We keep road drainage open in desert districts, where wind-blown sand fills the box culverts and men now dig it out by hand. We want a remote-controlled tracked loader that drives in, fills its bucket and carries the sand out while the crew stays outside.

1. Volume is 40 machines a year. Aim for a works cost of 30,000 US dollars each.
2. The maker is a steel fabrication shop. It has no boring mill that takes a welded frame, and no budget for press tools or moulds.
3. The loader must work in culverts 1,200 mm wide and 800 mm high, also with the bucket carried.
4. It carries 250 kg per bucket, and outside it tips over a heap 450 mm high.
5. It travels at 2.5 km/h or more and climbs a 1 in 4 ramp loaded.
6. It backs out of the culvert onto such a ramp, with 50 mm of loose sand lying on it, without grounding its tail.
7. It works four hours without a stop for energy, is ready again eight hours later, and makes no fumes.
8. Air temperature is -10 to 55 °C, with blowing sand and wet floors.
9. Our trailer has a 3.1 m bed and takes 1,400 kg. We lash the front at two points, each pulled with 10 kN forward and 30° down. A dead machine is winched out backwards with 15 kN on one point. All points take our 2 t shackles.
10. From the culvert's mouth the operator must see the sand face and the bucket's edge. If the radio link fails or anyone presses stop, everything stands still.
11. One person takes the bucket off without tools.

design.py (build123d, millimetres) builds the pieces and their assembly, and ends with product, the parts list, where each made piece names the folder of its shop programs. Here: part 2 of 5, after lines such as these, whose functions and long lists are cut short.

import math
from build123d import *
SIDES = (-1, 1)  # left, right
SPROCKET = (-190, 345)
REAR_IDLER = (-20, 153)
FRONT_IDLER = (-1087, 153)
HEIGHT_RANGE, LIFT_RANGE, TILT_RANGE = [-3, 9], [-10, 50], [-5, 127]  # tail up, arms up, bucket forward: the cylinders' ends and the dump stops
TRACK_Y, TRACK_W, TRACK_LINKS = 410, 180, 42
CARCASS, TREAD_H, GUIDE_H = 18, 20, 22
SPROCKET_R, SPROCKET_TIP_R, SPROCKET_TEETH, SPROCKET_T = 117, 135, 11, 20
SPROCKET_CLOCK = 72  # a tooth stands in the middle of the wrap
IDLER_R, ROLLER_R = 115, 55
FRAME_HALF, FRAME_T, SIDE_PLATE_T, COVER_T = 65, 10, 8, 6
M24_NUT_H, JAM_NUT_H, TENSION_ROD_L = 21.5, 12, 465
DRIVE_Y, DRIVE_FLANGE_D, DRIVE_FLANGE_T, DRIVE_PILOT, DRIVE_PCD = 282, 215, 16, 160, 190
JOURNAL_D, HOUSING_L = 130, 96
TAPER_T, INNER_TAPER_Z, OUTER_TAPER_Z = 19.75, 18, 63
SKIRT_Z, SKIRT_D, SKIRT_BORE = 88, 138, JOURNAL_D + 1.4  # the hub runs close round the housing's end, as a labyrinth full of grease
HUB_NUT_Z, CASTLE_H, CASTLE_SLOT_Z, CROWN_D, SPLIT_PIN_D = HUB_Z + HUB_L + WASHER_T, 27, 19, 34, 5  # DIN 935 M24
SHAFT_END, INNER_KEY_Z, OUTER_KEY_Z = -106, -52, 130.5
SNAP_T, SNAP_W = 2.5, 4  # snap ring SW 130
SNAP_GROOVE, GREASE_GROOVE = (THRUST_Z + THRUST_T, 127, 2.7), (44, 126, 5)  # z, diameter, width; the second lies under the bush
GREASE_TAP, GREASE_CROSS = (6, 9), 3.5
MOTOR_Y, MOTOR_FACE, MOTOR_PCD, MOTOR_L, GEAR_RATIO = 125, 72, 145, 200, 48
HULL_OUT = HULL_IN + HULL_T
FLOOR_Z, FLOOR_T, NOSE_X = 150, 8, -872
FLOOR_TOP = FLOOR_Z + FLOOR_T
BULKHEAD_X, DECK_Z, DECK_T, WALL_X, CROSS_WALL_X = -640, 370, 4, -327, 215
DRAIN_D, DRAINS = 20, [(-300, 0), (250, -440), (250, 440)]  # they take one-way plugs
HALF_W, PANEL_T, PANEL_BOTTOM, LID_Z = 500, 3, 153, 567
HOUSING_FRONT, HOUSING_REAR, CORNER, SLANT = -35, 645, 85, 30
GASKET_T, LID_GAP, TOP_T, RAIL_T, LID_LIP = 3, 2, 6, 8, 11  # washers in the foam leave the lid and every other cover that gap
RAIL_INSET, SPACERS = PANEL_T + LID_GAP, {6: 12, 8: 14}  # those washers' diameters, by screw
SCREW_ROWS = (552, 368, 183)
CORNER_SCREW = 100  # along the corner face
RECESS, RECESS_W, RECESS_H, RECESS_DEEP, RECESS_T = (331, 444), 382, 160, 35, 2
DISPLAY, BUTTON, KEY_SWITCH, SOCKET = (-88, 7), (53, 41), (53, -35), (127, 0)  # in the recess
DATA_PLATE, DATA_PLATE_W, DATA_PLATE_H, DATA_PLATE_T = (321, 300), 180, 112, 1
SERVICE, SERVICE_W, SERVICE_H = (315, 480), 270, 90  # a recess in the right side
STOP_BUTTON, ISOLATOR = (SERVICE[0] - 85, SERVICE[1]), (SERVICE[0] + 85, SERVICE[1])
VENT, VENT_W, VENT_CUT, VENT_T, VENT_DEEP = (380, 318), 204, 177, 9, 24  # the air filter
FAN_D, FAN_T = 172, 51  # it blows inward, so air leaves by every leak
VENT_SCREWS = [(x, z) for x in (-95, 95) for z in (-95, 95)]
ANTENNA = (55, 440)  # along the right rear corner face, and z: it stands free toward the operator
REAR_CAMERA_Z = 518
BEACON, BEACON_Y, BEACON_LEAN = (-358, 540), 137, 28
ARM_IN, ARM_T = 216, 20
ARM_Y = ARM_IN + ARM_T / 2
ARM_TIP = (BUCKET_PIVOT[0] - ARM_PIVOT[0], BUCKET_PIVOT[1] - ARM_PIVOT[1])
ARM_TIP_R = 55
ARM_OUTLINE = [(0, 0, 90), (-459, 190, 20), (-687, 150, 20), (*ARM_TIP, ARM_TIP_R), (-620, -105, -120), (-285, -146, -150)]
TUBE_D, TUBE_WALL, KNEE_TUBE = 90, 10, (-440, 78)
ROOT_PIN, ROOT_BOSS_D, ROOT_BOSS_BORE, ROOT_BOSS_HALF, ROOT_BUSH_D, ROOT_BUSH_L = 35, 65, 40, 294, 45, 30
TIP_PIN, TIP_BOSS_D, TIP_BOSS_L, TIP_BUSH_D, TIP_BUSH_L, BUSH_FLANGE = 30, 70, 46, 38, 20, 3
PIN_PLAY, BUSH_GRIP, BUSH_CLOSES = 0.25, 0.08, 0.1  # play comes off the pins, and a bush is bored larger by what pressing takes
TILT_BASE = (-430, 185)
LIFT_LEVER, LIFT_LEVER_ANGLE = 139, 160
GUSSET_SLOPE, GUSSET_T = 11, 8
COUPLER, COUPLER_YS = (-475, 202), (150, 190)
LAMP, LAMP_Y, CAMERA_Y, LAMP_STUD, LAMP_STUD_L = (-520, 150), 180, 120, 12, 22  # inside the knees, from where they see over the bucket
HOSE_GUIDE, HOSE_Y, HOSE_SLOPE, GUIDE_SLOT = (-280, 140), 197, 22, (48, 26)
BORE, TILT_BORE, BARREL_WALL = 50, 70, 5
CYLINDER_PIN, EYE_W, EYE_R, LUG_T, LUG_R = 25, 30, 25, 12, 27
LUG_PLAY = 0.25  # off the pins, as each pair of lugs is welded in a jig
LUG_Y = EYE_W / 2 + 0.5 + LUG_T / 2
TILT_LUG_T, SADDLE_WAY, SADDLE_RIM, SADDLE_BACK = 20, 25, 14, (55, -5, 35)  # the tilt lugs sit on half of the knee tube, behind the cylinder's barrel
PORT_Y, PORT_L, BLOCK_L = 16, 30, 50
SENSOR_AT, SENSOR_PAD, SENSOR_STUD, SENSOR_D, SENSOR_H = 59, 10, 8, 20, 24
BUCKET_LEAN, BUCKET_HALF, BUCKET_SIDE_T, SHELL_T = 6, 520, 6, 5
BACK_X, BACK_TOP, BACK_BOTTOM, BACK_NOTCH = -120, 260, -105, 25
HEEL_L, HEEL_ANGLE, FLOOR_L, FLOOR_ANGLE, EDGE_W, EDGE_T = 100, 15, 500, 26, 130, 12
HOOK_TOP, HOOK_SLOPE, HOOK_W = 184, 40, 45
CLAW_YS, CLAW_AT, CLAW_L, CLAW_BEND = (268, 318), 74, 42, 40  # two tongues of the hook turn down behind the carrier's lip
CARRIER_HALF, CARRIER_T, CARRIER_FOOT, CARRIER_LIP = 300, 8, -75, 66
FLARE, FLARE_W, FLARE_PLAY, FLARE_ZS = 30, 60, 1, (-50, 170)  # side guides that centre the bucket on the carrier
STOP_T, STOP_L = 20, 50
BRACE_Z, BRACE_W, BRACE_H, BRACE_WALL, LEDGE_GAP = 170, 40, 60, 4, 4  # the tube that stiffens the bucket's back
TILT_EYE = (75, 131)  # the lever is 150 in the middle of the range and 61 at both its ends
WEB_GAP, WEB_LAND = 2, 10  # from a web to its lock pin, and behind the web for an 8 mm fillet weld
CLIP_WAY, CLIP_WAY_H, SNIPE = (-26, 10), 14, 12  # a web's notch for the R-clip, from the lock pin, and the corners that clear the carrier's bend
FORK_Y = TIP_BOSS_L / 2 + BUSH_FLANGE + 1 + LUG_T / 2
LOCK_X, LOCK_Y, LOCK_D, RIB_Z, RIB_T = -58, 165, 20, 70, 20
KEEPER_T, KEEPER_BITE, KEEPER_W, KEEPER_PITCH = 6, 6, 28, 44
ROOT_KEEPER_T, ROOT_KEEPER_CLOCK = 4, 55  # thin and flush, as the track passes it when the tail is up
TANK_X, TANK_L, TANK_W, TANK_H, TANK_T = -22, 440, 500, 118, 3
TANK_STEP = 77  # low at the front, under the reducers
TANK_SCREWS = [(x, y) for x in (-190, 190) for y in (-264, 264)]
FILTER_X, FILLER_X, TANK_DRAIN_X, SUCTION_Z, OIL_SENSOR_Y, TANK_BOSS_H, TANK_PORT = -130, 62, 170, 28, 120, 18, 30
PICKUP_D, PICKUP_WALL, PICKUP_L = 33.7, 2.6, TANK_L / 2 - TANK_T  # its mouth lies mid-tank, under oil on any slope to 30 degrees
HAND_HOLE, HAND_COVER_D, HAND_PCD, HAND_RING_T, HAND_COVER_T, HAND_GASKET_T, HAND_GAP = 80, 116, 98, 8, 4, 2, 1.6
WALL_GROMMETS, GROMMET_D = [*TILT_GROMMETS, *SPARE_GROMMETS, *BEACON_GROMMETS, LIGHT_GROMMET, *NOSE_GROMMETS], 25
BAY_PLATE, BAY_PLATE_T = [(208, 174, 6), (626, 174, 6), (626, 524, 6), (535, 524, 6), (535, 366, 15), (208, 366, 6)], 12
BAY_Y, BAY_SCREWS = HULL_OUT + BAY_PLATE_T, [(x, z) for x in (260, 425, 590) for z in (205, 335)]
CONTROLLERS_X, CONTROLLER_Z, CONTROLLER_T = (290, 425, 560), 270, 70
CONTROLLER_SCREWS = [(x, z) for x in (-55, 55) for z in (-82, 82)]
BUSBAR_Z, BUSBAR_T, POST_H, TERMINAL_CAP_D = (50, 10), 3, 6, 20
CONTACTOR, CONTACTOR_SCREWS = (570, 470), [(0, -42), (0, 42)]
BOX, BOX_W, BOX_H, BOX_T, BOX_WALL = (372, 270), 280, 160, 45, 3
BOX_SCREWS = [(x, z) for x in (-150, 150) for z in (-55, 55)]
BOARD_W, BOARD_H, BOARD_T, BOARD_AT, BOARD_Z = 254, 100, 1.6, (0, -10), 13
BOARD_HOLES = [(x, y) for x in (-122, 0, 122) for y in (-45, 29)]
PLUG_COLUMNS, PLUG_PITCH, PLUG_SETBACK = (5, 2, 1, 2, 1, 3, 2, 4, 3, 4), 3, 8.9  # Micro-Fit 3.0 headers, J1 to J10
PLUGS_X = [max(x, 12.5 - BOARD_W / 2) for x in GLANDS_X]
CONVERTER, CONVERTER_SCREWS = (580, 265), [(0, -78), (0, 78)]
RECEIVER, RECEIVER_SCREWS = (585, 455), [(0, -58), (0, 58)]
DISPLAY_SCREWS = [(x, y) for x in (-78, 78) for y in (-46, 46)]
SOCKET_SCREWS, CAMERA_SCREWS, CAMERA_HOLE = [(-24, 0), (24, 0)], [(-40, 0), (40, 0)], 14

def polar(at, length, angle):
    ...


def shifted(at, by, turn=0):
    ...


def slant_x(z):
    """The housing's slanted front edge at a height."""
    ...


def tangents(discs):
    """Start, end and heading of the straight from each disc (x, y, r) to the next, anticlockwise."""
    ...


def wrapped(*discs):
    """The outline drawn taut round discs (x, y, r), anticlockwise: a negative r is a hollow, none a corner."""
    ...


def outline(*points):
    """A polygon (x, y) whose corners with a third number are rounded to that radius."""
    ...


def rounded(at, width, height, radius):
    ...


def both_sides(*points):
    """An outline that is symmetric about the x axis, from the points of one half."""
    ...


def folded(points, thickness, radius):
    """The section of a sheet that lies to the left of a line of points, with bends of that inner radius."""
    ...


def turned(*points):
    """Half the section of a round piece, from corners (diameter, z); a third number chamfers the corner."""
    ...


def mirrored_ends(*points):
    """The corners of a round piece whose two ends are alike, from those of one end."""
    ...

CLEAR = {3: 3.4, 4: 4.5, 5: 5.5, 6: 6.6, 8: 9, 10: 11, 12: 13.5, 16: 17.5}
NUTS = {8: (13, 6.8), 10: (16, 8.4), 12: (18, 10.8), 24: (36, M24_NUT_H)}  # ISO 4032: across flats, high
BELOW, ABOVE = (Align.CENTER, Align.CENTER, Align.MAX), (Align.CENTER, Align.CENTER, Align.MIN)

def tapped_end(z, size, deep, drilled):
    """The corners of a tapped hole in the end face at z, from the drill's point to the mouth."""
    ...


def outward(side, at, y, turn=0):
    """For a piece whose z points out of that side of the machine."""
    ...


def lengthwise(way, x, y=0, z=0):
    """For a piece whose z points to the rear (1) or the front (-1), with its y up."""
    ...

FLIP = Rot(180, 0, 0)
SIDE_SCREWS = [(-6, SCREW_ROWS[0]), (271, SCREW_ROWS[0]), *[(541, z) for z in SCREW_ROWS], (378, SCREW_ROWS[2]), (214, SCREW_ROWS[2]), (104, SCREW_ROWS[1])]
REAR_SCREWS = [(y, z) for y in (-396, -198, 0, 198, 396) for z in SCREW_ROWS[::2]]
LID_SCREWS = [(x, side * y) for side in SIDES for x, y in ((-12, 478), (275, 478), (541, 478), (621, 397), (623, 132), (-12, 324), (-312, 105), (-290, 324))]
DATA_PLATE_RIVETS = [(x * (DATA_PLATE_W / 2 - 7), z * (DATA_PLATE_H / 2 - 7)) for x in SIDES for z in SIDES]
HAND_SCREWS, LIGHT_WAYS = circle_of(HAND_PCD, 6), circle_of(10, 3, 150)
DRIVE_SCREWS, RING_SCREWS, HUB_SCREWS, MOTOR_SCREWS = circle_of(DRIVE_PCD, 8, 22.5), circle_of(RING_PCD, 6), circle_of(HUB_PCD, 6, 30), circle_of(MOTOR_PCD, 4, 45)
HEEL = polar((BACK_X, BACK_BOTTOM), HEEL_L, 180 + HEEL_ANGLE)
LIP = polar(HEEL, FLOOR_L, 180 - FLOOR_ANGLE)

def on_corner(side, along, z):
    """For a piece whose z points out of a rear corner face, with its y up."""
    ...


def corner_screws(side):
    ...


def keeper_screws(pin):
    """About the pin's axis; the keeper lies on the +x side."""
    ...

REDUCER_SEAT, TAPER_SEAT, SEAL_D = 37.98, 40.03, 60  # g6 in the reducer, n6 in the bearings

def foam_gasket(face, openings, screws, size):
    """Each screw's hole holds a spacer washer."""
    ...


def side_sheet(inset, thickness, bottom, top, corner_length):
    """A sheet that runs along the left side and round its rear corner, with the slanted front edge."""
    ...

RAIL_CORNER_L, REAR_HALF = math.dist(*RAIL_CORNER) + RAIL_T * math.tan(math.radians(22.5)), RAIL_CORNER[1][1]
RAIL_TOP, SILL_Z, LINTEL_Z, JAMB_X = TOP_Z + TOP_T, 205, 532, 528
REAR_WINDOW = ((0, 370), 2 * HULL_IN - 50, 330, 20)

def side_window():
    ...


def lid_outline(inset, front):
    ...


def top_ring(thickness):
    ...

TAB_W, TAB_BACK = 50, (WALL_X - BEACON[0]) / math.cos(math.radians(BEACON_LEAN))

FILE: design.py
def make_beacon_tab():
    with BuildPart() as tab:
        extrude(Plane.XZ * outline((-TAB_W / 2, 0), (TAB_BACK, 0), (TAB_BACK - TOP_T * math.tan(math.radians(BEACON_LEAN)), -TOP_T), (-TAB_W / 2, -TOP_T)), TAB_W / 2, both=True)
        Hole(CLEAR[12] / 2)
    return tab.part


# Covers


def make_lid_gasket():
    with BuildPart() as gasket:
        add(top_ring(GASKET_T))
        with Locations(*LID_SCREWS):
            Hole(SPACERS[6] / 2)  # each holds a washer
    return gasket.part


def make_lid():
    with BuildPart() as lid:
        extrude(lid_outline(0, 0), PANEL_T)
        with Locations(*LID_SCREWS):
            Hole(CLEAR[6] / 2)
    return lid.part


def make_side_gasket():
    bottom, end = FLOOR_TOP + 4, JAMB_X + 24
    return foam_gasket(outline((slant_x(bottom), bottom), (end, bottom), (end, RAIL_TOP), (slant_x(RAIL_TOP), RAIL_TOP)), [side_window()], SIDE_SCREWS, 8)


def make_corner_gasket():
    middle = (RAIL_TOP + FLOOR_TOP + 4) / 2
    return foam_gasket(rounded((62, middle), 102, RAIL_TOP - FLOOR_TOP - 4, 4), [rounded((ANTENNA[0], middle), 54, LINTEL_Z - SILL_Z, 10)], [(CORNER_SCREW, z) for z in SCREW_ROWS], 8)


def make_rear_gasket():  # its uprights are narrow, as no screws press them
    (_, middle), width, height, radius = REAR_WINDOW
    face = rounded((0, (RAIL_TOP + FLOOR_TOP + 4) / 2), 2 * REAR_HALF - 1, RAIL_TOP - FLOOR_TOP - 4, 4)
    return foam_gasket(face, [rounded((k * (width + 18), middle), width, height, radius) for k in (-1, 0, 1)], REAR_SCREWS, 8)


def side_panel():
    with BuildPart() as panel:
        add(side_sheet(0, PANEL_T, PANEL_BOTTOM, LID_Z - 0.5, 119))
        with Locations(*[outward(-1, at, HALF_W) for at in SIDE_SCREWS], *corner_screws(-1)):
            Hole(CLEAR[8] / 2, 10)
    return panel.part


def make_left_panel():
    with BuildPart() as panel:
        add(side_panel())
        with BuildSketch(Plane.XZ):
            with Locations(RECESS):
                RectangleRounded(RECESS_W, RECESS_H, 2)
            with Locations(DATA_PLATE), Locations(*DATA_PLATE_RIVETS):
                Circle(3.5 / 2)  # 3.3 once coated
        extrude(amount=HALF_W, mode=Mode.SUBTRACT)
    return panel.part


def make_right_panel():
    with BuildPart() as panel:
        add(side_panel())
        with BuildSketch(Plane.XZ):
            with Locations(SERVICE):
                RectangleRounded(SERVICE_W, SERVICE_H, 2)
            with Locations(VENT):
                RectangleRounded(VENT_CUT, VENT_CUT, 2)  # filtered air comes in over the controllers
                with Locations(*VENT_SCREWS):
                    Circle(CLEAR[4] / 2)
        extrude(amount=HALF_W, mode=Mode.SUBTRACT)
        with Locations(on_corner(-1, *ANTENNA)):
            Hole(CLEAR[10] / 2, 10)
        mirror(about=Plane.XZ, mode=Mode.REPLACE)
    return panel.part


def make_rear_panel():
    with BuildPart() as panel:
        with BuildSketch():
            with Locations((0, PANEL_BOTTOM)):
                Rectangle(2 * (HALF_W - CORNER) - 5, LID_Z - 0.5 - PANEL_BOTTOM, align=(Align.CENTER, Align.MIN))
            with Locations(*REAR_SCREWS):
                Circle(CLEAR[8] / 2, mode=Mode.SUBTRACT)
            with Locations((0, REAR_CAMERA_Z)):
                Circle(CAMERA_HOLE / 2, mode=Mode.SUBTRACT)
                with Locations(*CAMERA_SCREWS):
                    Circle(CLEAR[4] / 2, mode=Mode.SUBTRACT)
        extrude(amount=PANEL_T)
    return panel.part


def recess(length, height):
    """A folded tray behind a panel's opening; its floor's face lies on z = 0."""
    deep, bend = RECESS_DEEP - PANEL_T, RECESS_T
    with BuildPart() as tray:
        for plane, span, width in ((Plane.XZ, length, height), (Plane.YZ, height, length)):
            half = span / 2 + RECESS_T
            extrude(plane * folded([(-half, deep), (-half, -RECESS_T), (half, -RECESS_T), (half, deep)], RECESS_T, bend), width / 2 - bend, both=True)
            for side in SIDES:  # the walls meet in the corners
                extrude(plane * outline((side * half, bend), (side * half, deep), (side * span / 2, deep), (side * span / 2, bend)), width / 2 - 0.2, both=True)
    return tray.part


def make_service_recess():  # keeps stop button, brake release and isolator off the culvert's wall
    with BuildPart() as tray:
        add(recess(SERVICE_W, SERVICE_H))
        with Locations(*[(x - SERVICE[0], 0) for x, _ in (STOP_BUTTON, SERVICE, ISOLATOR)]):
            Hole(22.3 / 2)
    return tray.part


def make_control_recess():
    with BuildPart() as tray:
        add(recess(RECESS_W, RECESS_H))
        with BuildSketch():
            with Locations(DISPLAY):
                RectangleRounded(124, 74, 6)
            with Locations(BUTTON, KEY_SWITCH):
                Circle(22.3 / 2)
            with Locations(shifted(KEY_SWITCH, (0, 11.5))):
                Rectangle(3.2, 2.9)  # clocks the key switch
            with Locations(SOCKET):
                Circle(30 / 2)
            with Locations(*[shifted(DISPLAY, at) for at in DISPLAY_SCREWS], *[shifted(SOCKET, at) for at in SOCKET_SCREWS]):
                Circle(CLEAR[4] / 2)
        extrude(amount=-RECESS_T, mode=Mode.SUBTRACT)
    return tray.part


def make_data_plate():
    with BuildPart() as plate:
        with BuildSketch():
            RectangleRounded(DATA_PLATE_W, DATA_PLATE_H, 3)
            with Locations(*DATA_PLATE_RIVETS):
                Circle(3.3 / 2, mode=Mode.SUBTRACT)
        extrude(amount=DATA_PLATE_T)
    return plate.part


# Boom


def make_arm():
    with BuildPart() as arm:
        extrude(wrapped(*ARM_OUTLINE), ARM_T / 2, both=True)
        Hole(ROOT_BOSS_D / 2 + 0.2)
        with Locations(ARM_TIP):
            Hole(TIP_BOSS_D / 2 + 0.2)
    return arm.part


def make_boom_tube():
    with BuildPart() as tube:
        Cylinder(TUBE_D / 2, 2 * ARM_IN)
        Hole(TUBE_D / 2 - TUBE_WALL)
        with Locations(Location((0, -TUBE_D / 2, 0), (90, 0, 0))):
            Hole(7 / 2, TUBE_WALL + 2)  # vent and drain
    return tube.part


def make_root_boss():  # one tube through both arms keeps the two seats in line, and they lie clear of its seams
    floor = ROOT_BOSS_HALF - ROOT_BUSH_L - 2
    with BuildPart() as boss:
        revolve(turned(*mirrored_ends((ROOT_BOSS_BORE, floor), (ROOT_BUSH_D, floor), (ROOT_BUSH_D, ROOT_BOSS_HALF, 1), (ROOT_BOSS_D, ROOT_BOSS_HALF, 1))), Axis.Z)
    return boss.part


def make_tip_boss():
    with BuildPart() as boss:
        revolve(turned(*mirrored_ends((TIP_BUSH_D, TIP_BOSS_L / 2, 1), (TIP_BOSS_D, TIP_BOSS_L / 2, 1))), Axis.Z)
    return boss.part


def flanged_bush(pin, outside, length):
    """Its flange lies on z = 0."""
    bore, seat = pin + BUSH_CLOSES, outside + BUSH_GRIP
    with BuildPart() as bush:
        revolve(turned((bore, -length, 0.5), (seat, -length, 1), (seat, 0), (outside + 10, 0), (outside + 10, BUSH_FLANGE, 0.5), (bore, BUSH_FLANGE, 1)), Axis.Z)
    return bush.part


def make_root_bush():
    return flanged_bush(ROOT_PIN, ROOT_BUSH_D, ROOT_BUSH_L)


def make_tip_bush():
    return flanged_bush(TIP_PIN, TIP_BUSH_D, TIP_BUSH_L)


def make_lift_lever():
    with BuildPart() as lever:
        extrude(wrapped((0, 0, TUBE_D / 2 + 17), (LIFT_LEVER, 0, LUG_R)), LUG_T / 2, both=True)
        Hole(TUBE_D / 2 + 0.2)
        with Locations((LIFT_LEVER, 0)):
            Hole(CYLINDER_PIN / 2)
    return lever.part


def make_tilt_lug():
    eye = (TILT_BASE[0] - KNEE_TUBE[0], TILT_BASE[1] - KNEE_TUBE[1])
    toe, heel = polar((0, 0), TUBE_D / 2 - 1, SADDLE_WAY + 90), polar((0, 0), TUBE_D / 2 + SADDLE_RIM, SADDLE_WAY - 90)
    with BuildPart() as lug:
        extrude(wrapped(toe, heel, SADDLE_BACK, (*eye, LUG_R)), TILT_LUG_T / 2, both=True)
        Hole(TUBE_D / 2)
        with Locations(eye):
            Hole(CYLINDER_PIN / 2)
    return lug.part


def make_gusset():
    with BuildPart() as gusset:
        extrude(outline((0, 12), (12, 0), (125, 0), (125, 8), (8, 90), (0, 90)), GUSSET_T / 2, both=True)
    return gusset.part


def make_coupler_plate():
    with BuildPart() as plate:
        extrude(outline((ARM_IN, -60), (ARM_IN, 24, 5), (COUPLER_YS[0] - 24, 24, 15), (COUPLER_YS[0] - 24, -20, 10), (ARM_IN - 30, -60, 5)), FLOOR_T)
        with Locations(*[(y, 0) for y in COUPLER_YS]):
            Hole(20.5 / 2)
    return plate.part


def arm_bracket(*ys):
    """It stands in from an arm, with a stud's hole at each y."""
    with BuildPart() as plate:
        extrude(both_sides((ARM_IN, 28), (min(ys) - 28, 28, 20)), FLOOR_T)
        with Locations(*[(y, 0) for y in ys]):
            Hole(CLEAR[LAMP_STUD] / 2)
    return plate.part


def make_camera_bracket():
    return arm_bracket(LAMP_Y, CAMERA_Y)


def make_lamp_bracket():
    return arm_bracket(LAMP_Y)


def make_hose_guide():  # its foot lies on the y axis
    out = ARM_IN - HOSE_Y
    with BuildPart() as guide:
        extrude(both_sides((0, 30), (out + 19, 30, 14)), KEEPER_T / 2, both=True)
        with BuildSketch():
            with Locations((out, 0)):
                SlotOverall(*GUIDE_SLOT, rotation=90)
        extrude(amount=KEEPER_T, both=True, mode=Mode.SUBTRACT)
    return guide.part


# Pins

ROOT_GREASE, NIPPLE_WELL = ROOT_BOSS_HALF - ROOT_BUSH_L / 2, (18, 11)
KEEPER_SLOT = KEEPER_T + 1.2


def pivot_pin(diameter, length, slot, ends, grease, well=None):
    """A pin about z = 0: a keeper's slot from z = slot and a grease way out at z = grease, at the ends (1, -1) named; its nipples may sit in a well (across, deep)."""
    half = length / 2
    seat, mouth = (half - well[1], [(well[0], half - well[1]), (well[0], half)]) if well else (half, [])
    with BuildPart() as pin:
        revolve(turned((0, -half), (diameter - PIN_PLAY, -half, 1.5), (diameter - PIN_PLAY, half, 1.5), (0, half)), Axis.Z)
        for end in ends:
            bore = [(d, end * z) for d, z in (*tapped_end(seat, *GREASE_TAP, seat - grease + 3), *mouth, (0, half))]
            revolve(turned(*bore), Axis.Z, mode=Mode.SUBTRACT)
            with Locations(lengthwise(-1, 0, 0, end * grease)):
                Cylinder(GREASE_CROSS / 2, diameter, align=ABOVE, mode=Mode.SUBTRACT)
            with Locations((diameter / 2, 0, end * (slot + KEEPER_T / 2))):
                Box(2 * KEEPER_BITE + 0.2, diameter, KEEPER_SLOT, mode=Mode.SUBTRACT)
    return pin.part


ROOT_PIN_L, TIP_PIN_L = 2 * (HULL_OUT + ROOT_KEEPER_T), 2 * (FORK_Y + LUG_T / 2 + 14)


def make_root_pin():
    return pivot_pin(ROOT_PIN, ROOT_PIN_L, HULL_OUT, SIDES, ROOT_GREASE, NIPPLE_WELL)


def make_bucket_pin():
    return pivot_pin(TIP_PIN, TIP_PIN_L, FORK_Y + LUG_T / 2, (1,), 0)


CLIP_Z, CLIP_END, CLIP_GROOVE_D, CLIP_GROOVE_W = LUG_Y + LUG_T / 2 + 0.6, 5.5, 23.9, 1.3
TILT_CLIP_Z = CLIP_Z + TILT_LUG_T - LUG_T


def grooved_pin(clip):  # grooves for DIN 471 25 x 1.2
    shank, end, wall = CYLINDER_PIN - LUG_PLAY, clip + CLIP_END, clip + CLIP_GROOVE_W
    with BuildPart() as pin:
        revolve(turned(*mirrored_ends((0, end), (shank, end, 1), (shank, wall), (CLIP_GROOVE_D, wall), (CLIP_GROOVE_D, clip), (shank, clip))), Axis.Z)
    return pin.part


def make_cylinder_pin():
    return grooved_pin(CLIP_Z)


def make_tilt_pin():  # through the tilt lugs
    return grooved_pin(TILT_CLIP_Z)


def keeper_plate(thickness):
    """Its working edge lies on x = 0."""
    with BuildPart() as plate:
        with BuildSketch():
            with Locations((KEEPER_W / 2, 0)):
                RectangleRounded(KEEPER_W, KEEPER_PITCH + 24, 4)
        extrude(amount=thickness)
    return plate.part


KEEPER_HOLES, M6_SINK = [(KEEPER_W / 2, side * KEEPER_PITCH / 2) for side in SIDES], 13.5  # ISO 10642 M6


def make_keeper():
    with BuildPart() as keeper:
        add(keeper_plate(KEEPER_T))
        with Locations(*KEEPER_HOLES):
            Hole(CLEAR[8] / 2)
    return keeper.part


def make_root_keeper():
    with BuildPart() as keeper:
        add(keeper_plate(ROOT_KEEPER_T))
        with Locations(*[(*at, ROOT_KEEPER_T) for at in KEEPER_HOLES]):
            CounterSinkHole(CLEAR[6] / 2, M6_SINK / 2, counter_sink_angle=90)
    return keeper.part


# Carrier and bucket

CARRIER_BACK, FOOT_TOP = BACK_X + CARRIER_T, CARRIER_FOOT + CARRIER_T
WEB_X, WEB_START, WEB_END = LOCK_X + LOCK_D / 2 + WEB_GAP + CARRIER_T / 2, LUG_Y + LUG_T / 2, ARM_Y - FORK_Y - LUG_T / 2
LOCK_END, LOCK_HOLE, LEDGE_RIM = WEB_X + CARRIER_T / 2 + WEB_LAND, LOCK_D + 0.5, 28
SNIPED_CORNER = (CARRIER_BACK, FOOT_TOP + SNIPE), (CARRIER_BACK + SNIPE, FOOT_TOP)  # lugs and horns stand on the foot, and the box drains here


def make_carrier_plate():
    apex = (BACK_X, HOOK_TOP)
    with BuildPart() as plate:
        extrude(folded([polar(apex, CARRIER_LIP, -HOOK_SLOPE), apex, (BACK_X, CARRIER_FOOT), (LOCK_END, CARRIER_FOOT)], CARRIER_T, 10), CARRIER_HALF, both=True)
        with Locations(*[Location((LOCK_X, CARRIER_FOOT, side * LOCK_Y), (90, 0, 0)) for side in SIDES]):
            Hole(LOCK_D / 2 + 0.75, CARRIER_T + 1)
        for side in SIDES:  # the arms come in here as the bucket dumps
            notch = outline(*[(x, side * y, *more) for x, y, *more in ((LOCK_X, CARRIER_HALF + 1), (LOCK_X, ARM_IN - 12, 8), (0, ARM_IN - 12), (0, CARRIER_HALF + 1))])
            extrude(Plane.XZ.offset(-CARRIER_FOOT) * notch, 2 * CARRIER_T, both=True, mode=Mode.SUBTRACT)
    return plate.part


def make_carrier_lug():
    with BuildPart() as lug:
        extrude(wrapped(*SNIPED_CORNER, (LOCK_X, FOOT_TOP), (0, 0, 46), (CARRIER_BACK + 22, 122), (CARRIER_BACK, 122)), LUG_T / 2, both=True)
        Hole(TIP_PIN / 2)
        with Locations(*[(-x, y) for x, y in keeper_screws(TIP_PIN)]):
            Hole(8 / 2)
    return lug.part


def make_carrier_horn():
    with BuildPart() as horn:
        extrude(wrapped(*SNIPED_CORNER, (LOCK_END, FOOT_TOP), (*TILT_EYE, LUG_R), (-50, 142, -14), (CARRIER_BACK, 122)), LUG_T / 2, both=True)
        with Locations((LOCK_END, RIB_Z)):
            Box(200, RIB_T + 0.3, 2 * LUG_T, align=(Align.MAX, Align.CENTER, Align.CENTER), mode=Mode.SUBTRACT)
        with Locations(TILT_EYE):
            Hole(CYLINDER_PIN / 2)
    return horn.part


def make_carrier_rib():  # takes the horns' push to the lugs, and guides the lock pins
    with BuildPart() as rib:
        extrude(both_sides((CARRIER_BACK, WEB_END), (LOCK_END, WEB_END)), RIB_T / 2, both=True)
        with Locations(*[(LOCK_X, side * LOCK_Y) for side in SIDES]):
            Hole(LOCK_HOLE / 2)
    return rib.part


def make_carrier_web():  # closes rib, plate and foot to a box from a horn to the inner lug, against the horns' twist
    top, (inner, outer) = RIB_Z - RIB_T / 2, [LOCK_Y + y for y in CLIP_WAY]
    with BuildPart() as web:
        extrude(outline((WEB_START, FOOT_TOP), (WEB_END, FOOT_TOP), (WEB_END, top), (WEB_START, top)), CARRIER_T / 2, both=True)
        extrude(rounded(((inner + outer) / 2, top), outer - inner, 2 * CLIP_WAY_H, 12), CARRIER_T, both=True, mode=Mode.SUBTRACT)
    return web.part


STOP_SLOPE = tangents(ARM_OUTLINE)[3][2] + BUCKET_LEAN - TILT_RANGE[1] + 90  # square to an arm's underside at full dump
STOP_BOTTOM = (FOOT_TOP + (ARM_TIP_R + STOP_L) * math.sin(math.radians(STOP_SLOPE))) / math.cos(math.radians(STOP_SLOPE))  # its front edge lies on the foot


def make_dump_stop():  # it ties a pair of lugs, and meets the arm between them at full dump
    with BuildPart() as stop:
        Box(STOP_L, 2 * FORK_Y - LUG_T, STOP_T, align=(Align.MAX, Align.CENTER, Align.CENTER))
    return stop.part


LOCK_SHANK, LOCK_BEND, LOCK_RADIUS, LOCK_HANDLE, LOCK_LEAD = 245, 70, 40, 30, 4
LOCK_TIP = CARRIER_FOOT - LEDGE_GAP - FRAME_T - 2 * LOCK_LEAD
# A spring pin rests on the rib and an R-clip lies under it; to park the pin, it is drawn and the clip is put back above the rib
STOP_PIN_D, STOP_PIN_L, R_CLIP_HOLE = 6, 40, 4.5
STOP_PIN_AT, R_CLIP_AT = RIB_Z + (RIB_T + STOP_PIN_D) / 2 - LOCK_TIP, RIB_Z - RIB_T / 2 - 4 - LOCK_TIP


def make_lock_pin():
    with BuildPart() as pin:
        with BuildLine():
            shank = Line((0, 0), (0, LOCK_SHANK))
            bend = JernArc(shank @ 1, shank % 1, LOCK_RADIUS, -LOCK_BEND)
            PolarLine(bend @ 1, LOCK_HANDLE, direction=bend % 1)
        with BuildSketch(Plane.XZ):
            Circle(LOCK_D / 2)
        sweep()
        chamfer(pin.faces().filter_by(GeomType.PLANE).edges(), LOCK_LEAD)
        for at, size in ((STOP_PIN_AT, STOP_PIN_D), (R_CLIP_AT, R_CLIP_HOLE)):
            with Locations(lengthwise(1, 0, at)):
                Hole(size / 2, LOCK_D)
    return pin.part


def make_bucket_shell():
    with BuildPart() as shell:
        extrude(folded([polar(LIP, -EDGE_W, 180 - FLOOR_ANGLE), HEEL, (BACK_X, BACK_BOTTOM), (BACK_X, BACK_TOP)], SHELL_T, 15), BUCKET_HALF - BUCKET_SIDE_T, both=True)
        notch = [(BACK_TOP + 20, 357), (BACK_TOP - BACK_NOTCH, 270, 20)]
        extrude(Plane.YZ.offset(BACK_X) * both_sides(*notch), 2 * SHELL_T, both=True, mode=Mode.SUBTRACT)
    return shell.part


def make_bucket_side():
    with BuildPart() as side:
        extrude(outline(LIP, (*HEEL, 20), (BACK_X, BACK_BOTTOM, 20), (BACK_X, BACK_TOP, 6), (*polar(LIP, EDGE_T, 90 - FLOOR_ANGLE), 3)), BUCKET_SIDE_T / 2, both=True)
    return side.part


EDGE_LAND, EDGE_BEVEL = 5, 35
EDGE_SECTION = [(0, 0), (EDGE_W, 0), (EDGE_W, EDGE_T), ((EDGE_T - EDGE_LAND) / math.tan(math.radians(EDGE_BEVEL)), EDGE_T), (0, EDGE_LAND)]


def make_cutting_edge():  # its lip lies on the y axis
    with BuildPart() as edge:
        extrude(Plane.XZ * outline(*EDGE_SECTION), BUCKET_HALF - BUCKET_SIDE_T, both=True)
    return edge.part


def make_bucket_brace():
    with BuildPart() as brace:
        with BuildSketch():
            RectangleRounded(BRACE_W, BRACE_H, 2 * BRACE_WALL)
            RectangleRounded(BRACE_W - 2 * BRACE_WALL, BRACE_H - 2 * BRACE_WALL, BRACE_WALL, mode=Mode.SUBTRACT)
        extrude(amount=BUCKET_HALF - BUCKET_SIDE_T, both=True)
        with Locations(Location((0, -BRACE_H / 2, 0), (90, 0, 0))):
            Hole(7 / 2, BRACE_WALL + 2)  # vent and drain
    return brace.part

def make_bucket_hook():
    apex, half = (BACK_X, HOOK_TOP), BUCKET_HALF - 10
    knee, far = polar(apex, CLAW_AT, -HOOK_SLOPE), CLAW_AT + CLAW_L
    with BuildPart() as hook:
        extrude(folded([apex, knee, polar(knee, CLAW_L, -HOOK_SLOPE - CLAW_BEND)], FLOOR_T, 18), half, both=True)
        with BuildSketch(Plane(apex, x_dir=polar((0, 0), 1, -HOOK_SLOPE), z_dir=polar((0, 0), 1, 90 - HOOK_SLOPE))):
            add(both_sides((far, CLAW_YS[0]), (HOOK_W, CLAW_YS[0], 8)))
            for side in SIDES:
                add(outline((far, side * CLAW_YS[1]), (HOOK_W, side * CLAW_YS[1], 8), (HOOK_W, side * BUCKET_HALF), (far, side * BUCKET_HALF)))
        extrude(amount=CLAW_L, both=True, mode=Mode.SUBTRACT)
    return hook.part


def make_bucket_guide():  # its root lies on the y axis, and its top slopes under the hook
    foot, top = FLARE_ZS
    fall = FLARE_W * math.cos(math.radians(FLARE)) * math.tan(math.radians(HOOK_SLOPE))
    with BuildPart() as guide:
        extrude(outline((0, foot), (FLARE_W, foot + 30, 15), (FLARE_W, top - fall, 10), (0, top)), FLOOR_T / 2, both=True)
    return guide.part


def make_bucket_ledge():
    with BuildPart() as ledge:
        extrude(both_sides((BACK_X, LOCK_Y + 60), (LOCK_X + LEDGE_RIM, LOCK_Y + LEDGE_RIM, 12)), FRAME_T)
        with Locations(*[(LOCK_X, side * LOCK_Y) for side in SIDES]):
            Hole(LOCK_D / 2 + 1)
    return ledge.part


# Oil tank

G34, G34_PITCH = 26.4, 1.814  # G 3/4


def make_tank_base():
    with BuildPart() as base:
        with BuildSketch():
            RectangleRounded(TANK_L + 18, TANK_W + 54, 8)
            with Locations(*TANK_SCREWS):
                Circle(CLEAR[8] / 2, mode=Mode.SUBTRACT)
            with Locations((TANK_DRAIN_X, 0)):
                Circle(TANK_PORT / 2, mode=Mode.SUBTRACT)
        extrude(amount=TANK_T)
    return base.part


TANK_SECTION = [(TANK_L / 2, TANK_T), (TANK_L / 2, TANK_H), (-20, TANK_H), (TANK_STEP - TANK_H - 20, TANK_STEP), (-TANK_L / 2, TANK_STEP), (-TANK_L / 2, TANK_T)]


def make_tank_hood():
    with BuildPart() as hood:
        extrude(Plane.XZ * folded(TANK_SECTION, TANK_T, TANK_T), TANK_W / 2 - TANK_T, both=True)
        with Locations((FILTER_X, 0, TANK_STEP), *[lengthwise(-1, -TANK_L / 2, y, SUCTION_Z) for y in (0, OIL_SENSOR_Y)]):
            Hole(TANK_PORT / 2, TANK_T + 1)
        with Locations((FILLER_X, 0, TANK_H)):
            Hole(HAND_HOLE / 2, TANK_T + 1)
    return hood.part


def make_tank_side():
    with BuildPart() as side:
        extrude(outline(TANK_SECTION[0], *[(*at, 2 * TANK_T) for at in TANK_SECTION[1:-1]], TANK_SECTION[-1]), TANK_T / 2, both=True)
    return side.part


def make_tank_boss():
    with BuildPart() as boss:
        revolve(turned((G34, 0), (44, 0, 0.5), (44, TANK_BOSS_H, 1), (G34, TANK_BOSS_H)), Axis.Z)
    return boss.part


def make_pickup_tube():
    with BuildPart() as tube:
        Cylinder(PICKUP_D / 2, PICKUP_L)
        Hole(PICKUP_D / 2 - PICKUP_WALL)
    return tube.part


def hand_hole_disc(bore, screw, thickness):
    """Ring, gasket and cover of the hole that the tank is cleaned through."""
    with BuildPart() as disc:
        Cylinder(HAND_COVER_D / 2, thickness, align=ABOVE)
        Hole(bore / 2)
        with Locations(*HAND_SCREWS):
            Hole(screw / 2)
    return disc.part


def make_tank_ring():
    return hand_hole_disc(HAND_HOLE, 6, HAND_RING_T)


def make_tank_gasket():
    return hand_hole_disc(HAND_HOLE, CLEAR[6], HAND_GASKET_T)


def make_tank_cover():
    return hand_hole_disc(TANK_PORT, CLEAR[6], HAND_COVER_T)


# Electrics


CONTROL_SCREWS = [shifted(unit, at) for unit, holes in ((BOX, BOX_SCREWS), (CONVERTER, CONVERTER_SCREWS), (RECEIVER, RECEIVER_SCREWS)) for at in holes]
POWER_SCREWS = [shifted((x, CONTROLLER_Z), at) for x in CONTROLLERS_X for at in CONTROLLER_SCREWS] + [shifted(CONTACTOR, at) for at in CONTACTOR_SCREWS]


def bay_plate(screws):
    """Carries the units of one bay, and leads their heat into the hull."""
    with BuildPart() as plate:
        extrude(outline(*BAY_PLATE), BAY_PLATE_T / 2, both=True)
        with Locations(*BAY_SCREWS, *screws):
            Hole(6 / 2)
    return plate.part


def make_control_plate():
    return bay_plate(CONTROL_SCREWS)


def make_power_plate():
    return bay_plate(POWER_SCREWS)


def make_busbar():
    pitch = CONTROLLERS_X[1] - CONTROLLERS_X[0]
    with BuildPart() as bar:
        with BuildSketch():
            RectangleRounded(2 * pitch + 26, 25, 4)
            with GridLocations(pitch, 0, 3, 1):
                Circle(CLEAR[8] / 2, mode=Mode.SUBTRACT)
        extrude(amount=BUSBAR_T)
    return bar.part


def make_control_board():
    with BuildPart() as board:
        with BuildSketch():
            Rectangle(BOARD_W, BOARD_H)
            with Locations(*BOARD_HOLES):
                Circle(3.2 / 2, mode=Mode.SUBTRACT)
            for x, columns in zip(PLUGS_X, PLUG_COLUMNS):  # the headers' pegs
                with Locations((x, BOARD_H / 2 - PLUG_SETBACK + 4.32)), GridLocations(PLUG_PITCH * columns - 7.3, 0, 1 + (columns > 3), 1):
                    Circle(3 / 2, mode=Mode.SUBTRACT)
        extrude(amount=BOARD_T)
    return board.part


# Bought: fasteners, bearings and seals


def hexagon(flats, height):
    """With its corners broken, standing on z = 0."""
    with BuildPart() as body:
        revolve(turned((0, 0), (flats, 0), (1.16 * flats, 0.046 * flats), (1.16 * flats, height - 0.046 * flats), (flats, height), (0, height)), Axis.Z)
        with BuildSketch():
            RegularPolygon(flats / 2, 6, major_radius=False)
        extrude(amount=height, mode=Mode.INTERSECT)
    return body.part


def hex_bolt(size, length):  # ISO 4017
    with BuildPart() as bolt:
        add(hexagon(*{8: (13, 5.3), 10: (16, 6.4), 12: (18, 7.5), 16: (24, 10)}[size]))
        revolve(turned((0, -length), (size, -length, 0.6), (size, 0), (0, 0)), Axis.Z)
    return bolt.part


def socket_screw(head, size, length, key, top, deep):
    with BuildPart() as screw:
        revolve(turned((0, -length), (size, -length, min(0.6, 0.12 * size)), *head, (0, top)), Axis.Z)
        with BuildSketch(Plane.XY.offset(top)):
            RegularPolygon(key / 2, 6, major_radius=False)
        extrude(amount=-deep, mode=Mode.SUBTRACT)
    return screw.part


def cap_screw(size, length):  # ISO 4762
    head, key = {3: (5.5, 2.5), 4: (7, 3), 6: (10, 5), 8: (13, 6), 10: (16, 8), 12: (18, 10)}[size]
    return socket_screw([(size, 0), (head, 0), (head, size, size / 10)], size, length, key, size, 0.55 * size)


def button_screw(size, length):  # ISO 7380
    head, top, key = {6: (10.5, 3.3, 4), 8: (14, 4.4, 5)}[size]
    return socket_screw([(size, 0), (head, 0), (head, 0.15 * top), (0.9 * head, 0.42 * top), (0.7 * head, 0.78 * top), (0.45 * head, top)], size, length, key, top, 0.6 * top)


def make_sprocket_screw():  # ISO 10642 M10 x 35
    return socket_screw([(10, -6.2), (22.4, 0)], 10, 35, 6, 0, 4.4)


def make_root_keeper_screw():  # ISO 10642 M6 x 16
    return socket_screw([(6, -3.72), (13.44, 0)], 6, 16, 4, 0, 2.5)


def make_grease_plug():  # ISO 4026 M6 x 6
    return socket_screw([(6, 0)], 6, 6, 3, 0, 2)


def make_tank_plug():  # DIN 906 R 3/4
    return socket_screw([(G34, 0, 1)], G34, 12, 12, 0, 7)


def hex_nut(size, flats, height):
    with BuildPart() as nut:
        add(hexagon(flats, height))
        Hole(size / 2)
    return nut.part


def iso_nut(size):
    return hex_nut(size, *NUTS[size])


def make_hub_nut():  # DIN 935
    with BuildPart() as nut:
        add(hexagon(NUTS[24][0], CASTLE_SLOT_Z), rotation=(0, 0, 30))
        Cylinder(CROWN_D / 2, CASTLE_H, align=ABOVE)
        Hole(24 / 2)
        with Locations((0, 0, CASTLE_SLOT_Z)), PolarLocations(0, 3):
            Box(2 * CROWN_D, SPLIT_PIN_D + 0.5, CASTLE_H, align=ABOVE, mode=Mode.SUBTRACT)
    return nut.part


def make_split_pin():  # along x, with its legs bent round the nut's crown; its half-round wire is drawn flat
    wire, eye, knee = 1.7, (-CROWN_D / 2 - 4, 0), (CROWN_D / 2 + 2.5, 0)
    with BuildPart() as pin:
        with BuildSketch():
            add(folded([eye, knee, polar(knee, 14, 100)], wire, 1))
            mirror(about=Plane.XZ)
            with Locations(eye):
                Circle(4.5)
                Circle(4.5 - wire, mode=Mode.SUBTRACT)
        extrude(amount=wire, both=True)
    return pin.part


def spacer_washer(size):
    with BuildPart() as washer:
        Cylinder(SPACERS[size] / 2, LID_GAP, align=ABOVE)
        Hole(size / 2 + 0.2)
    return washer.part


def make_tension_screw():
    with BuildPart() as rod:
        Cylinder(24 / 2, TENSION_ROD_L, align=BELOW)
        chamfer(rod.edges().group_by(Axis.Z)[0], 0.6)
    return rod.part


def make_bearing_nut():  # KM8
    with BuildPart() as nut:
        revolve(turned((40, 0), (58, 0), (58, 9, 2.5), (40, 9)), Axis.Z)
        with PolarLocations(29, 4):
            Box(5, 6, 20, mode=Mode.SUBTRACT)
    return nut.part


def ring(bore, outside, width, edge=0.3):
    with BuildPart() as body:
        revolve(turned((bore, 0, edge), (outside, 0, edge), (outside, width, edge), (bore, width, edge)), Axis.Z)
    return body.part


def make_taper_cup():  # 30208; its back lies on z = 0
    with BuildPart() as cup:
        revolve(turned((64.8, 0), (80, 0, 1.2), (80, 16), (72.7, 16)), Axis.Z)
    return cup.part


def make_taper_cone():  # 30208, with its rollers
    with BuildPart() as cone:
        revolve(turned((40, 1.75), (50, 1.75), (50, 4), (47.5, 4), (51.5, 16.5), (58, 16.5), (58, TAPER_T), (40, TAPER_T, 1.2)), Axis.Z)
        with PolarLocations(29.2, 17), Locations(Location((0, 0, 10.2), (0, 12, 0))):
            Cone(4.5, 4.9, 12)
    return cone.part


def lip_seal(shaft, outside, width, dust_lip=True):
    """Its closed back lies on z = 0."""
    back = [(shaft + 2.6, 2), (shaft, 0.7), (shaft, 0.3)] if dust_lip else [(shaft + 3.4, 2.2)]
    with BuildPart() as seal:
        revolve(turned((outside, 0, 0.7), (outside, width, 0.7), (outside - 5.6, width), (outside - 5.6, 2.2), (shaft + 4.8, 2.2), (shaft + 5.6, width - 0.4), (shaft + 3.6, width - 0.4),
                       (shaft, width - 2.2), *back, (shaft + 3.4, 0)), Axis.Z)
    return seal.part


def make_shaft_seal():  # its sprung lip faces the sand, and lifts to let fresh grease flush the labyrinth
    return lip_seal(SEAL_D, 80, HOUSING_L - SKIRT_Z, dust_lip=False)


def parallel_key(length, width):  # DIN 6885 A, 8 high
    with BuildPart() as key:
        with BuildSketch():
            SlotOverall(length, width)
        extrude(amount=8)
        chamfer(key.faces().filter_by(Axis.Z).edges(), 0.5)
    return key.part


def make_circlip():  # DIN 471 25 x 1.2
    with BuildPart() as clip:
        with BuildSketch():
            with Locations((0, 0.6)):
                Circle(14.35)
            with Locations((-4.1, -13.3), (4.1, -13.3)):
                Circle(2.6)
                Circle(1, mode=Mode.SUBTRACT)
            Circle(CLIP_GROOVE_D / 2, mode=Mode.SUBTRACT)
            Rectangle(4.2, 20, align=(Align.CENTER, Align.MAX), mode=Mode.SUBTRACT)
        extrude(amount=1.2)
    return clip.part


def make_trunnion_snap_ring():
    with BuildPart() as clip:
        with BuildSketch():
            Circle(SNAP_GROOVE[1] / 2 + SNAP_W)
            Circle(SNAP_GROOVE[1] / 2, mode=Mode.SUBTRACT)
            Rectangle(8, JOURNAL_D, align=(Align.CENTER, Align.MAX), mode=Mode.SUBTRACT)
        extrude(amount=SNAP_T)
    return clip.part


def make_stop_pin():  # ISO 8752, along z about its middle
    with BuildPart() as pin:
        revolve(turned(*mirrored_ends((STOP_PIN_D - 2.4, STOP_PIN_L / 2), (STOP_PIN_D, STOP_PIN_L / 2, 0.6))), Axis.Z)
        Box(0.7, STOP_PIN_D, STOP_PIN_L, align=(Align.CENTER, Align.MIN, Align.CENTER), mode=Mode.SUBTRACT)
    return pin.part


R_CLIP_D, R_CLIP_L = 4, 78


def make_r_clip():  # DIN 11024; the lock pin runs along z, and the straight leg lies on the x axis
    grip, loop, bend, y = (LOCK_D + R_CLIP_D) / 2, 2.4 * R_CLIP_D, 2 * R_CLIP_D, 3.2 * R_CLIP_D
    x = math.sqrt((grip + bend) ** 2 - y ** 2)
    back = -x - math.sqrt((bend + loop) ** 2 - (y - loop) ** 2)
    on_loop, on_pin, tip = loop / (loop + bend), grip / (grip + bend), R_CLIP_L + back - loop - R_CLIP_D / 2
    with BuildPart() as clip:
        with BuildLine() as wire:
            run = Line((tip, 0), (back, 0))
            for end in ((back - on_loop * (x + back), loop + on_loop * (y - loop)), (-on_pin * x, on_pin * y), (on_pin * x, on_pin * y), (x + 0.77 * bend, y - 0.64 * bend)):
                run = TangentArc(run @ 1, end, tangent=run % 1)
        with BuildSketch(Plane((tip, 0, 0), z_dir=(-1, 0, 0))):
            Circle(R_CLIP_D / 2)
        sweep(path=wire.line)
    return clip.part


def make_grease_nipple():  # DIN 71412 A M6
    with BuildPart() as nipple:
        revolve(turned((0, -5.5), (6, -5.5, 0.6), (6, 3), (4.9, 4.4), (4.9, 5.8), (6.5, 6.8), (6.5, 7.9), (3.2, 10.5), (0, 10.5)), Axis.Z)
        add(hexagon(7, 3))
    return nipple.part


BLIND_RIVET_D, BLIND_RIVET_GRIP, BLIND_RIVET_HEAD, BLIND_RIVET_RIM, BLIND_RIVET_CROWN, BLIND_RIVET_BULB, BLIND_RIVET_MANDREL = 3.2, PANEL_T + DATA_PLATE_T, 6.7, 0.45, 1.3, 4.6, 2


def make_blind_rivet_body():  # as set
    bore, back = BLIND_RIVET_MANDREL / 2, -BLIND_RIVET_GRIP
    with BuildPart() as body:
        with BuildSketch(Plane.XZ):
            with BuildLine():
                Polyline((BLIND_RIVET_HEAD / 2, BLIND_RIVET_RIM), (BLIND_RIVET_HEAD / 2, 0), (BLIND_RIVET_D / 2, 0), (BLIND_RIVET_D / 2, back))
                Spline((BLIND_RIVET_D / 2, back), (BLIND_RIVET_BULB / 2, back - 0.4 * BLIND_RIVET_D), (0.54 * BLIND_RIVET_D, back - BLIND_RIVET_D), tangents=((1, 0), (-0.2, -1)))  # swollen by the mandrel
                Polyline((0.54 * BLIND_RIVET_D, back - BLIND_RIVET_D), (bore, back - BLIND_RIVET_D), (bore, BLIND_RIVET_CROWN))
                ThreePointArc((bore, BLIND_RIVET_CROWN), (0.32 * BLIND_RIVET_HEAD, BLIND_RIVET_RIM + 0.72 * (BLIND_RIVET_CROWN - BLIND_RIVET_RIM)), (BLIND_RIVET_HEAD / 2, BLIND_RIVET_RIM))
            make_face()
        revolve(axis=Axis.Z)
    return body.part


def make_blind_rivet_mandrel():
    top, tail = 0.3 * BLIND_RIVET_CROWN, -BLIND_RIVET_GRIP - BLIND_RIVET_D
    with BuildPart() as mandrel:
        with Locations((0, 0, (top + tail) / 2)):
            Cylinder(BLIND_RIVET_MANDREL / 2, top - tail)  # broken off inside the head
        with Locations((0, 0, tail - 0.2 * BLIND_RIVET_D)):
            Cylinder(0.46 * BLIND_RIVET_D, 0.4 * BLIND_RIVET_D)
        fillet(mandrel.edges().group_by(Axis.Z)[0], 0.25 * BLIND_RIVET_D)
    return mandrel.part


def grommet(bore, ways=((0, 0),)):
    """For the deck's wall; it closes on each line, and its slit is not drawn"""
    lip = GROMMET_D + 3
    with BuildPart() as body:
        revolve(turned((0, -2), (lip, -2, 1), (lip, 0), (GROMMET_D, 0), (GROMMET_D, DECK_T), (lip, DECK_T), (lip, DECK_T + 2, 1), (0, DECK_T + 2)), Axis.Z)
        with Locations(*ways):
            Hole(bore / 2)
    return body.part


def make_drain_plug():  # a lip under the floor lets water out, and no air or sand in
    with BuildPart() as plug:
        revolve(turned((0, -4), (DRAIN_D + 6, -4, 2), (DRAIN_D + 6, 0), (DRAIN_D, 0), (DRAIN_D, FLOOR_T), (DRAIN_D + 3, FLOOR_T), (DRAIN_D + 3, FLOOR_T + 2, 1), (14, FLOOR_T + 2), (14, -2), (0, -2)), Axis.Z)
    return plug.part


def make_terminal_cap():  # it grips the head of an M8 socket screw
    with BuildPart() as cap:
        revolve(turned((12.6, 0), (TERMINAL_CAP_D, 0), (TERMINAL_CAP_D, 11, 2), (0, 11), (0, 8), (12.6, 8)), Axis.Z)
    return cap.part


MAT_W, MAT_T = 170, 20


def make_filter_grille():  # its front unclips, and the mat is changed from outside
    with BuildPart() as grille:
        with BuildSketch():
            RectangleRounded(VENT_W, VENT_W, 4)
        extrude(amount=VENT_T)
        chamfer(grille.edges().group_by(Axis.Z)[-1], 2)
        with BuildSketch():
            RectangleRounded(VENT_CUT - 1, VENT_CUT - 1, 3)
        extrude(amount=-VENT_DEEP)
        Box(MAT_W, MAT_W, MAT_T, align=BELOW, mode=Mode.SUBTRACT)
        with GridLocations(0, 15, 1, 11):
            Box(MAT_W - 6, 10, VENT_T, align=ABOVE, mode=Mode.SUBTRACT)
        with GridLocations(MAT_W / 2, MAT_W / 2, 2, 2):
            Box(MAT_W / 2 - 8, MAT_W / 2 - 8, VENT_DEEP, align=BELOW, mode=Mode.SUBTRACT)
        with Locations(*VENT_SCREWS):
            Cylinder(4 / 2, VENT_T - 1, align=ABOVE, mode=Mode.SUBTRACT)
    return grille.part


def make_filter_mat():
    with BuildPart() as mat:
        Box(MAT_W, MAT_W, MAT_T, align=BELOW)
    return mat.part


def make_intake_fan():  # drawn as one piece with its impeller
    with BuildPart() as fan:
        with Locations((0, 0, -VENT_DEEP)):
            Box(FAN_D + 2, FAN_D + 2, 4, align=BELOW)
            Cylinder(FAN_D / 2, FAN_T, align=BELOW)
            Hole(FAN_D / 2 - 4)
        with Locations((0, 0, -VENT_DEEP - FAN_T / 2)):
            Cylinder(36, FAN_T - 10)
            with PolarLocations(58, 7):
                Box(50, 3, FAN_T - 20, rotation=(30, 0, 0))
    return fan.part


def oval_grommet(length, height, plate):
    with BuildPart() as grommet:
        with BuildSketch():
            SlotOverall(length, height)
        extrude(amount=plate / 2, both=True)
        with BuildSketch(Plane.XY.offset(plate / 2), Plane.XY.offset(-plate / 2 - 2)):
            SlotOverall(length + 6, height + 6)
        extrude(amount=2)
        with BuildSketch():
            SlotOverall(length - 4, height - 4)
        extrude(amount=plate, both=True, mode=Mode.SUBTRACT)
    return grommet.part


# Bought: track and drive


def track_discs(height):
    """The wheels that the track lies on, grown by a height above its inner face."""
    return [(*REAR_IDLER, IDLER_R + height), (*SPROCKET, SPROCKET_R + height), (*FRONT_IDLER, IDLER_R + height)]


def track_places(phase):
    """A place for each link on the cord line, x along the track and y into it; phase 0 is a sprocket hole."""
    rear, sprocket, front = discs = track_discs(CARCASS / 2)
    up, top, bottom = tangents(discs)
    straight = lambda run: (math.dist(*run[:2]), lambda s: (polar(run[0], s, run[2]), run[2]))
    arc = lambda disc, start, end: (math.radians((end - start) % 360) * disc[2], lambda s: (polar(disc, disc[2], start + math.degrees(s / disc[2]) - 90), start + math.degrees(s / disc[2])))
    clock = SPROCKET_CLOCK + 90
    legs = [arc(sprocket, clock, top[2]), straight(top), arc(front, top[2], bottom[2]), straight(bottom), arc(rear, bottom[2], up[2]), straight(up), arc(sprocket, up[2], clock)]
    places = []
    for k in range(TRACK_LINKS):
        along = (k + phase) * sum(length for length, _ in legs) / TRACK_LINKS
        for length, spot in legs:
            if along < length:
                places.append(Location(*spot(along)))
                break
            along -= length
    return places


def make_track():
    half, root, top = TRACK_W / 2, 3 - CARCASS / 2, -CARCASS / 2 - TREAD_H + 0.5
    with BuildPart() as bar:  # one swept bar of the tread, with its sloping shoulder
        extrude(Pos(-9, 0, 13) * outline((-22, root), (-13, top), (13, top), (22, root)), half, dir=(0.2, 0, 1))
        extrude(Plane.YZ * outline((root, 0), (top - 5, 0), (top - 5, half - 22), (root - 3, half), (root, half)), 60, both=True, mode=Mode.INTERSECT)
    with BuildPart() as guides:
        for z in (13, -25):
            extrude(Pos(0, 0, z) * outline((-15, CARCASS / 2 - 3), (15, CARCASS / 2 - 3), (8, CARCASS / 2 + GUIDE_H), (-8, CARCASS / 2 + GUIDE_H)), 12)
    with BuildPart() as track:
        extrude(wrapped(*track_discs(CARCASS)), half, both=True)
        extrude(wrapped(*track_discs(0)), half, both=True, mode=Mode.SUBTRACT)
        with Locations(*track_places(0)):
            Box(38, 2 * CARCASS, SPROCKET_T + 4, mode=Mode.SUBTRACT)
        add([place * bar.part for place in track_places(0.5)] + [place * bar.part.mirror(Plane.XY) for place in track_places(0)] + [place * guides.part for place in track_places(0.5)])
    return track.part


MOTOR_Z = MOTOR_Y - DRIVE_Y
MOTOR_SEAT = lengthwise(-1, MOTOR_FACE, 0, MOTOR_Z)  # in the reducer; z points along the motor's shaft


def make_reducer_case():
    with BuildPart() as case:
        revolve(turned((0, 4), (DRIVE_PILOT - 0.06, 4, 1), (DRIVE_PILOT - 0.06, 0), (DRIVE_FLANGE_D, 0, 1), (DRIVE_FLANGE_D, -DRIVE_FLANGE_T, 1), (160, -DRIVE_FLANGE_T), (160, MOTOR_Z + 65, 4), (0, MOTOR_Z + 65)), Axis.Z)
        extrude(Pos(0, 0, MOTOR_Z) * both_sides((-65, 65, 30), (MOTOR_FACE, 65)), 65, both=True)
        with Locations(*DRIVE_SCREWS):
            Cylinder(CLEAR[12] / 2, 2 * DRIVE_FLANGE_T, mode=Mode.SUBTRACT)
        with Locations((0, 0, MOTOR_Z + 20)):
            Cylinder(70.2 / 2, 150, align=ABOVE, mode=Mode.SUBTRACT)
        with Locations((0, 0, -40)):
            Cylinder(120.4 / 2, 30.4, mode=Mode.SUBTRACT)  # round the planet carrier
        with Locations(MOTOR_SEAT):
            Cylinder(110.06 / 2, 6, align=ABOVE, mode=Mode.SUBTRACT)
            Cylinder(40.2 / 2, 93, align=ABOVE, mode=Mode.SUBTRACT)
            with Locations((0, 0, 26)):
                Cylinder(56.4 / 2, 12.4, mode=Mode.SUBTRACT)
            with Locations(*MOTOR_SCREWS):
                Cylinder(8 / 2, 20, align=ABOVE, mode=Mode.SUBTRACT)
    return case.part


def make_reducer_output():
    with BuildPart() as output:
        revolve(turned((0, MOTOR_Z + 20.5), (70, MOTOR_Z + 20.5), (70, -55), (120, -55), (120, -25), (70, -25), (70, 3, 1), (38, 3, 1), (38, SHAFT_END - 3), (0, SHAFT_END - 3)), Axis.Z)
        with Locations((0, 0, SHAFT_END)):
            Box(22.3, 10, 10 - SHAFT_END, align=(Align.MIN, Align.CENTER, Align.MIN), mode=Mode.SUBTRACT)
    return output.part


def make_reducer_input():
    with BuildPart() as hub:
        revolve(turned((22, 8, 0.5), (40, 8, 1), (40, 20), (56, 20), (56, 32), (40, 32), (40, 92), (0, 92), (0, 52), (22, 52)), Axis.Z)
        Box(13.8, 6, 52, align=(Align.MIN, Align.CENTER, Align.MIN), mode=Mode.SUBTRACT)
    return hub.part


MOTOR_PLUG, BRAKE_L, ENCODER_L = (0, 76, -150), 48, 24
RELEASE, RELEASE_W = (0, 74, -32), 44  # the cable of the hand release runs through here


def make_motor_case():
    with BuildPart() as case:
        with BuildSketch():
            RectangleRounded(128, 128, 10)
            with Locations(*MOTOR_SCREWS):
                Circle(CLEAR[8] / 2, mode=Mode.SUBTRACT)
        extrude(amount=-14)
        with BuildSketch(Plane.XY.offset(-14)):
            RegularPolygon(62, 8, major_radius=False, rotation=22.5)
        extrude(amount=14 - MOTOR_L)
        Cylinder(110 / 2, 5, align=ABOVE)
        with Locations(MOTOR_PLUG):
            Box(40, 30, 50)  # terminal box, with a cable entry on each side
            Cylinder(12, 60, rotation=(0, 90, 0))
        revolve(turned((0, 6), (22.2, 6), (22.2, -25), (81, -25), (81, -175), (20.2, -175), (20.2, -MOTOR_L), (0, -MOTOR_L)), Axis.Z, mode=Mode.SUBTRACT)
    return case.part


def make_motor_rotor():
    with BuildPart() as rotor:
        revolve(turned((0, 50), (22, 50, 1), (22, -25.2), (80, -25.2), (80, -174.8), (20, -174.8), (20, -MOTOR_L - BRAKE_L - 10), (0, -MOTOR_L - BRAKE_L - 10)), Axis.Z)
        with Locations((0, 0, 28)):
            Box(13.5, 6, 36, align=(Align.MIN, Align.CENTER, Align.CENTER))  # key
    return rotor.part


def make_motor_brake():
    with BuildPart() as brake:
        revolve(turned((20.4, 0), (122, 0), (122, -8), (104, -8), (104, -16), (122, -16), (122, -BRAKE_L, 2), (20.4, -BRAKE_L)), Axis.Z)
        with Locations(RELEASE):  # the lever's case
            Box(RELEASE_W - 14, 32, 20)
            Cylinder(5, RELEASE_W, rotation=(0, 90, 0))
    return brake.part


def make_motor_encoder():
    with BuildPart() as encoder:
        revolve(turned((20.4, 0), (66, 0), (66, -ENCODER_L, 3), (0, -ENCODER_L), (0, -12), (20.4, -12)), Axis.Z)
    return encoder.part


# Bought: hydraulics

BASE_NECK, ROD_NECK, PISTON_L = 50, 29, 35
BARREL_FLOOR = BASE_NECK + 15


def cylinder_eye(x, neck):
    with BuildPart() as eye:
        with Locations((x, 0)):
            Cylinder(EYE_R, EYE_W)
            with Locations(Location((0, EYE_R - 0.3, 0), (-90, 0, 0))):
                add(make_grease_nipple())
            with Locations((neck / 2, 0)):
                Box(abs(neck), 36, EYE_W)
            Hole(CYLINDER_PIN / 2)
    return eye.part


def hose_tail(length=PORT_L):
    """A hose's swivel nut and crimped sleeve, standing on z = 0."""
    with BuildPart() as tail:
        add(hexagon(19, 11))
        Cylinder(17 / 2, length, align=ABOVE)
    return tail.part


def sensor_seat(bore):
    """On the side of a barrel's base."""
    return Pos(SENSOR_AT, 0, -bore / 2 - BARREL_WALL - SENSOR_PAD) * FLIP
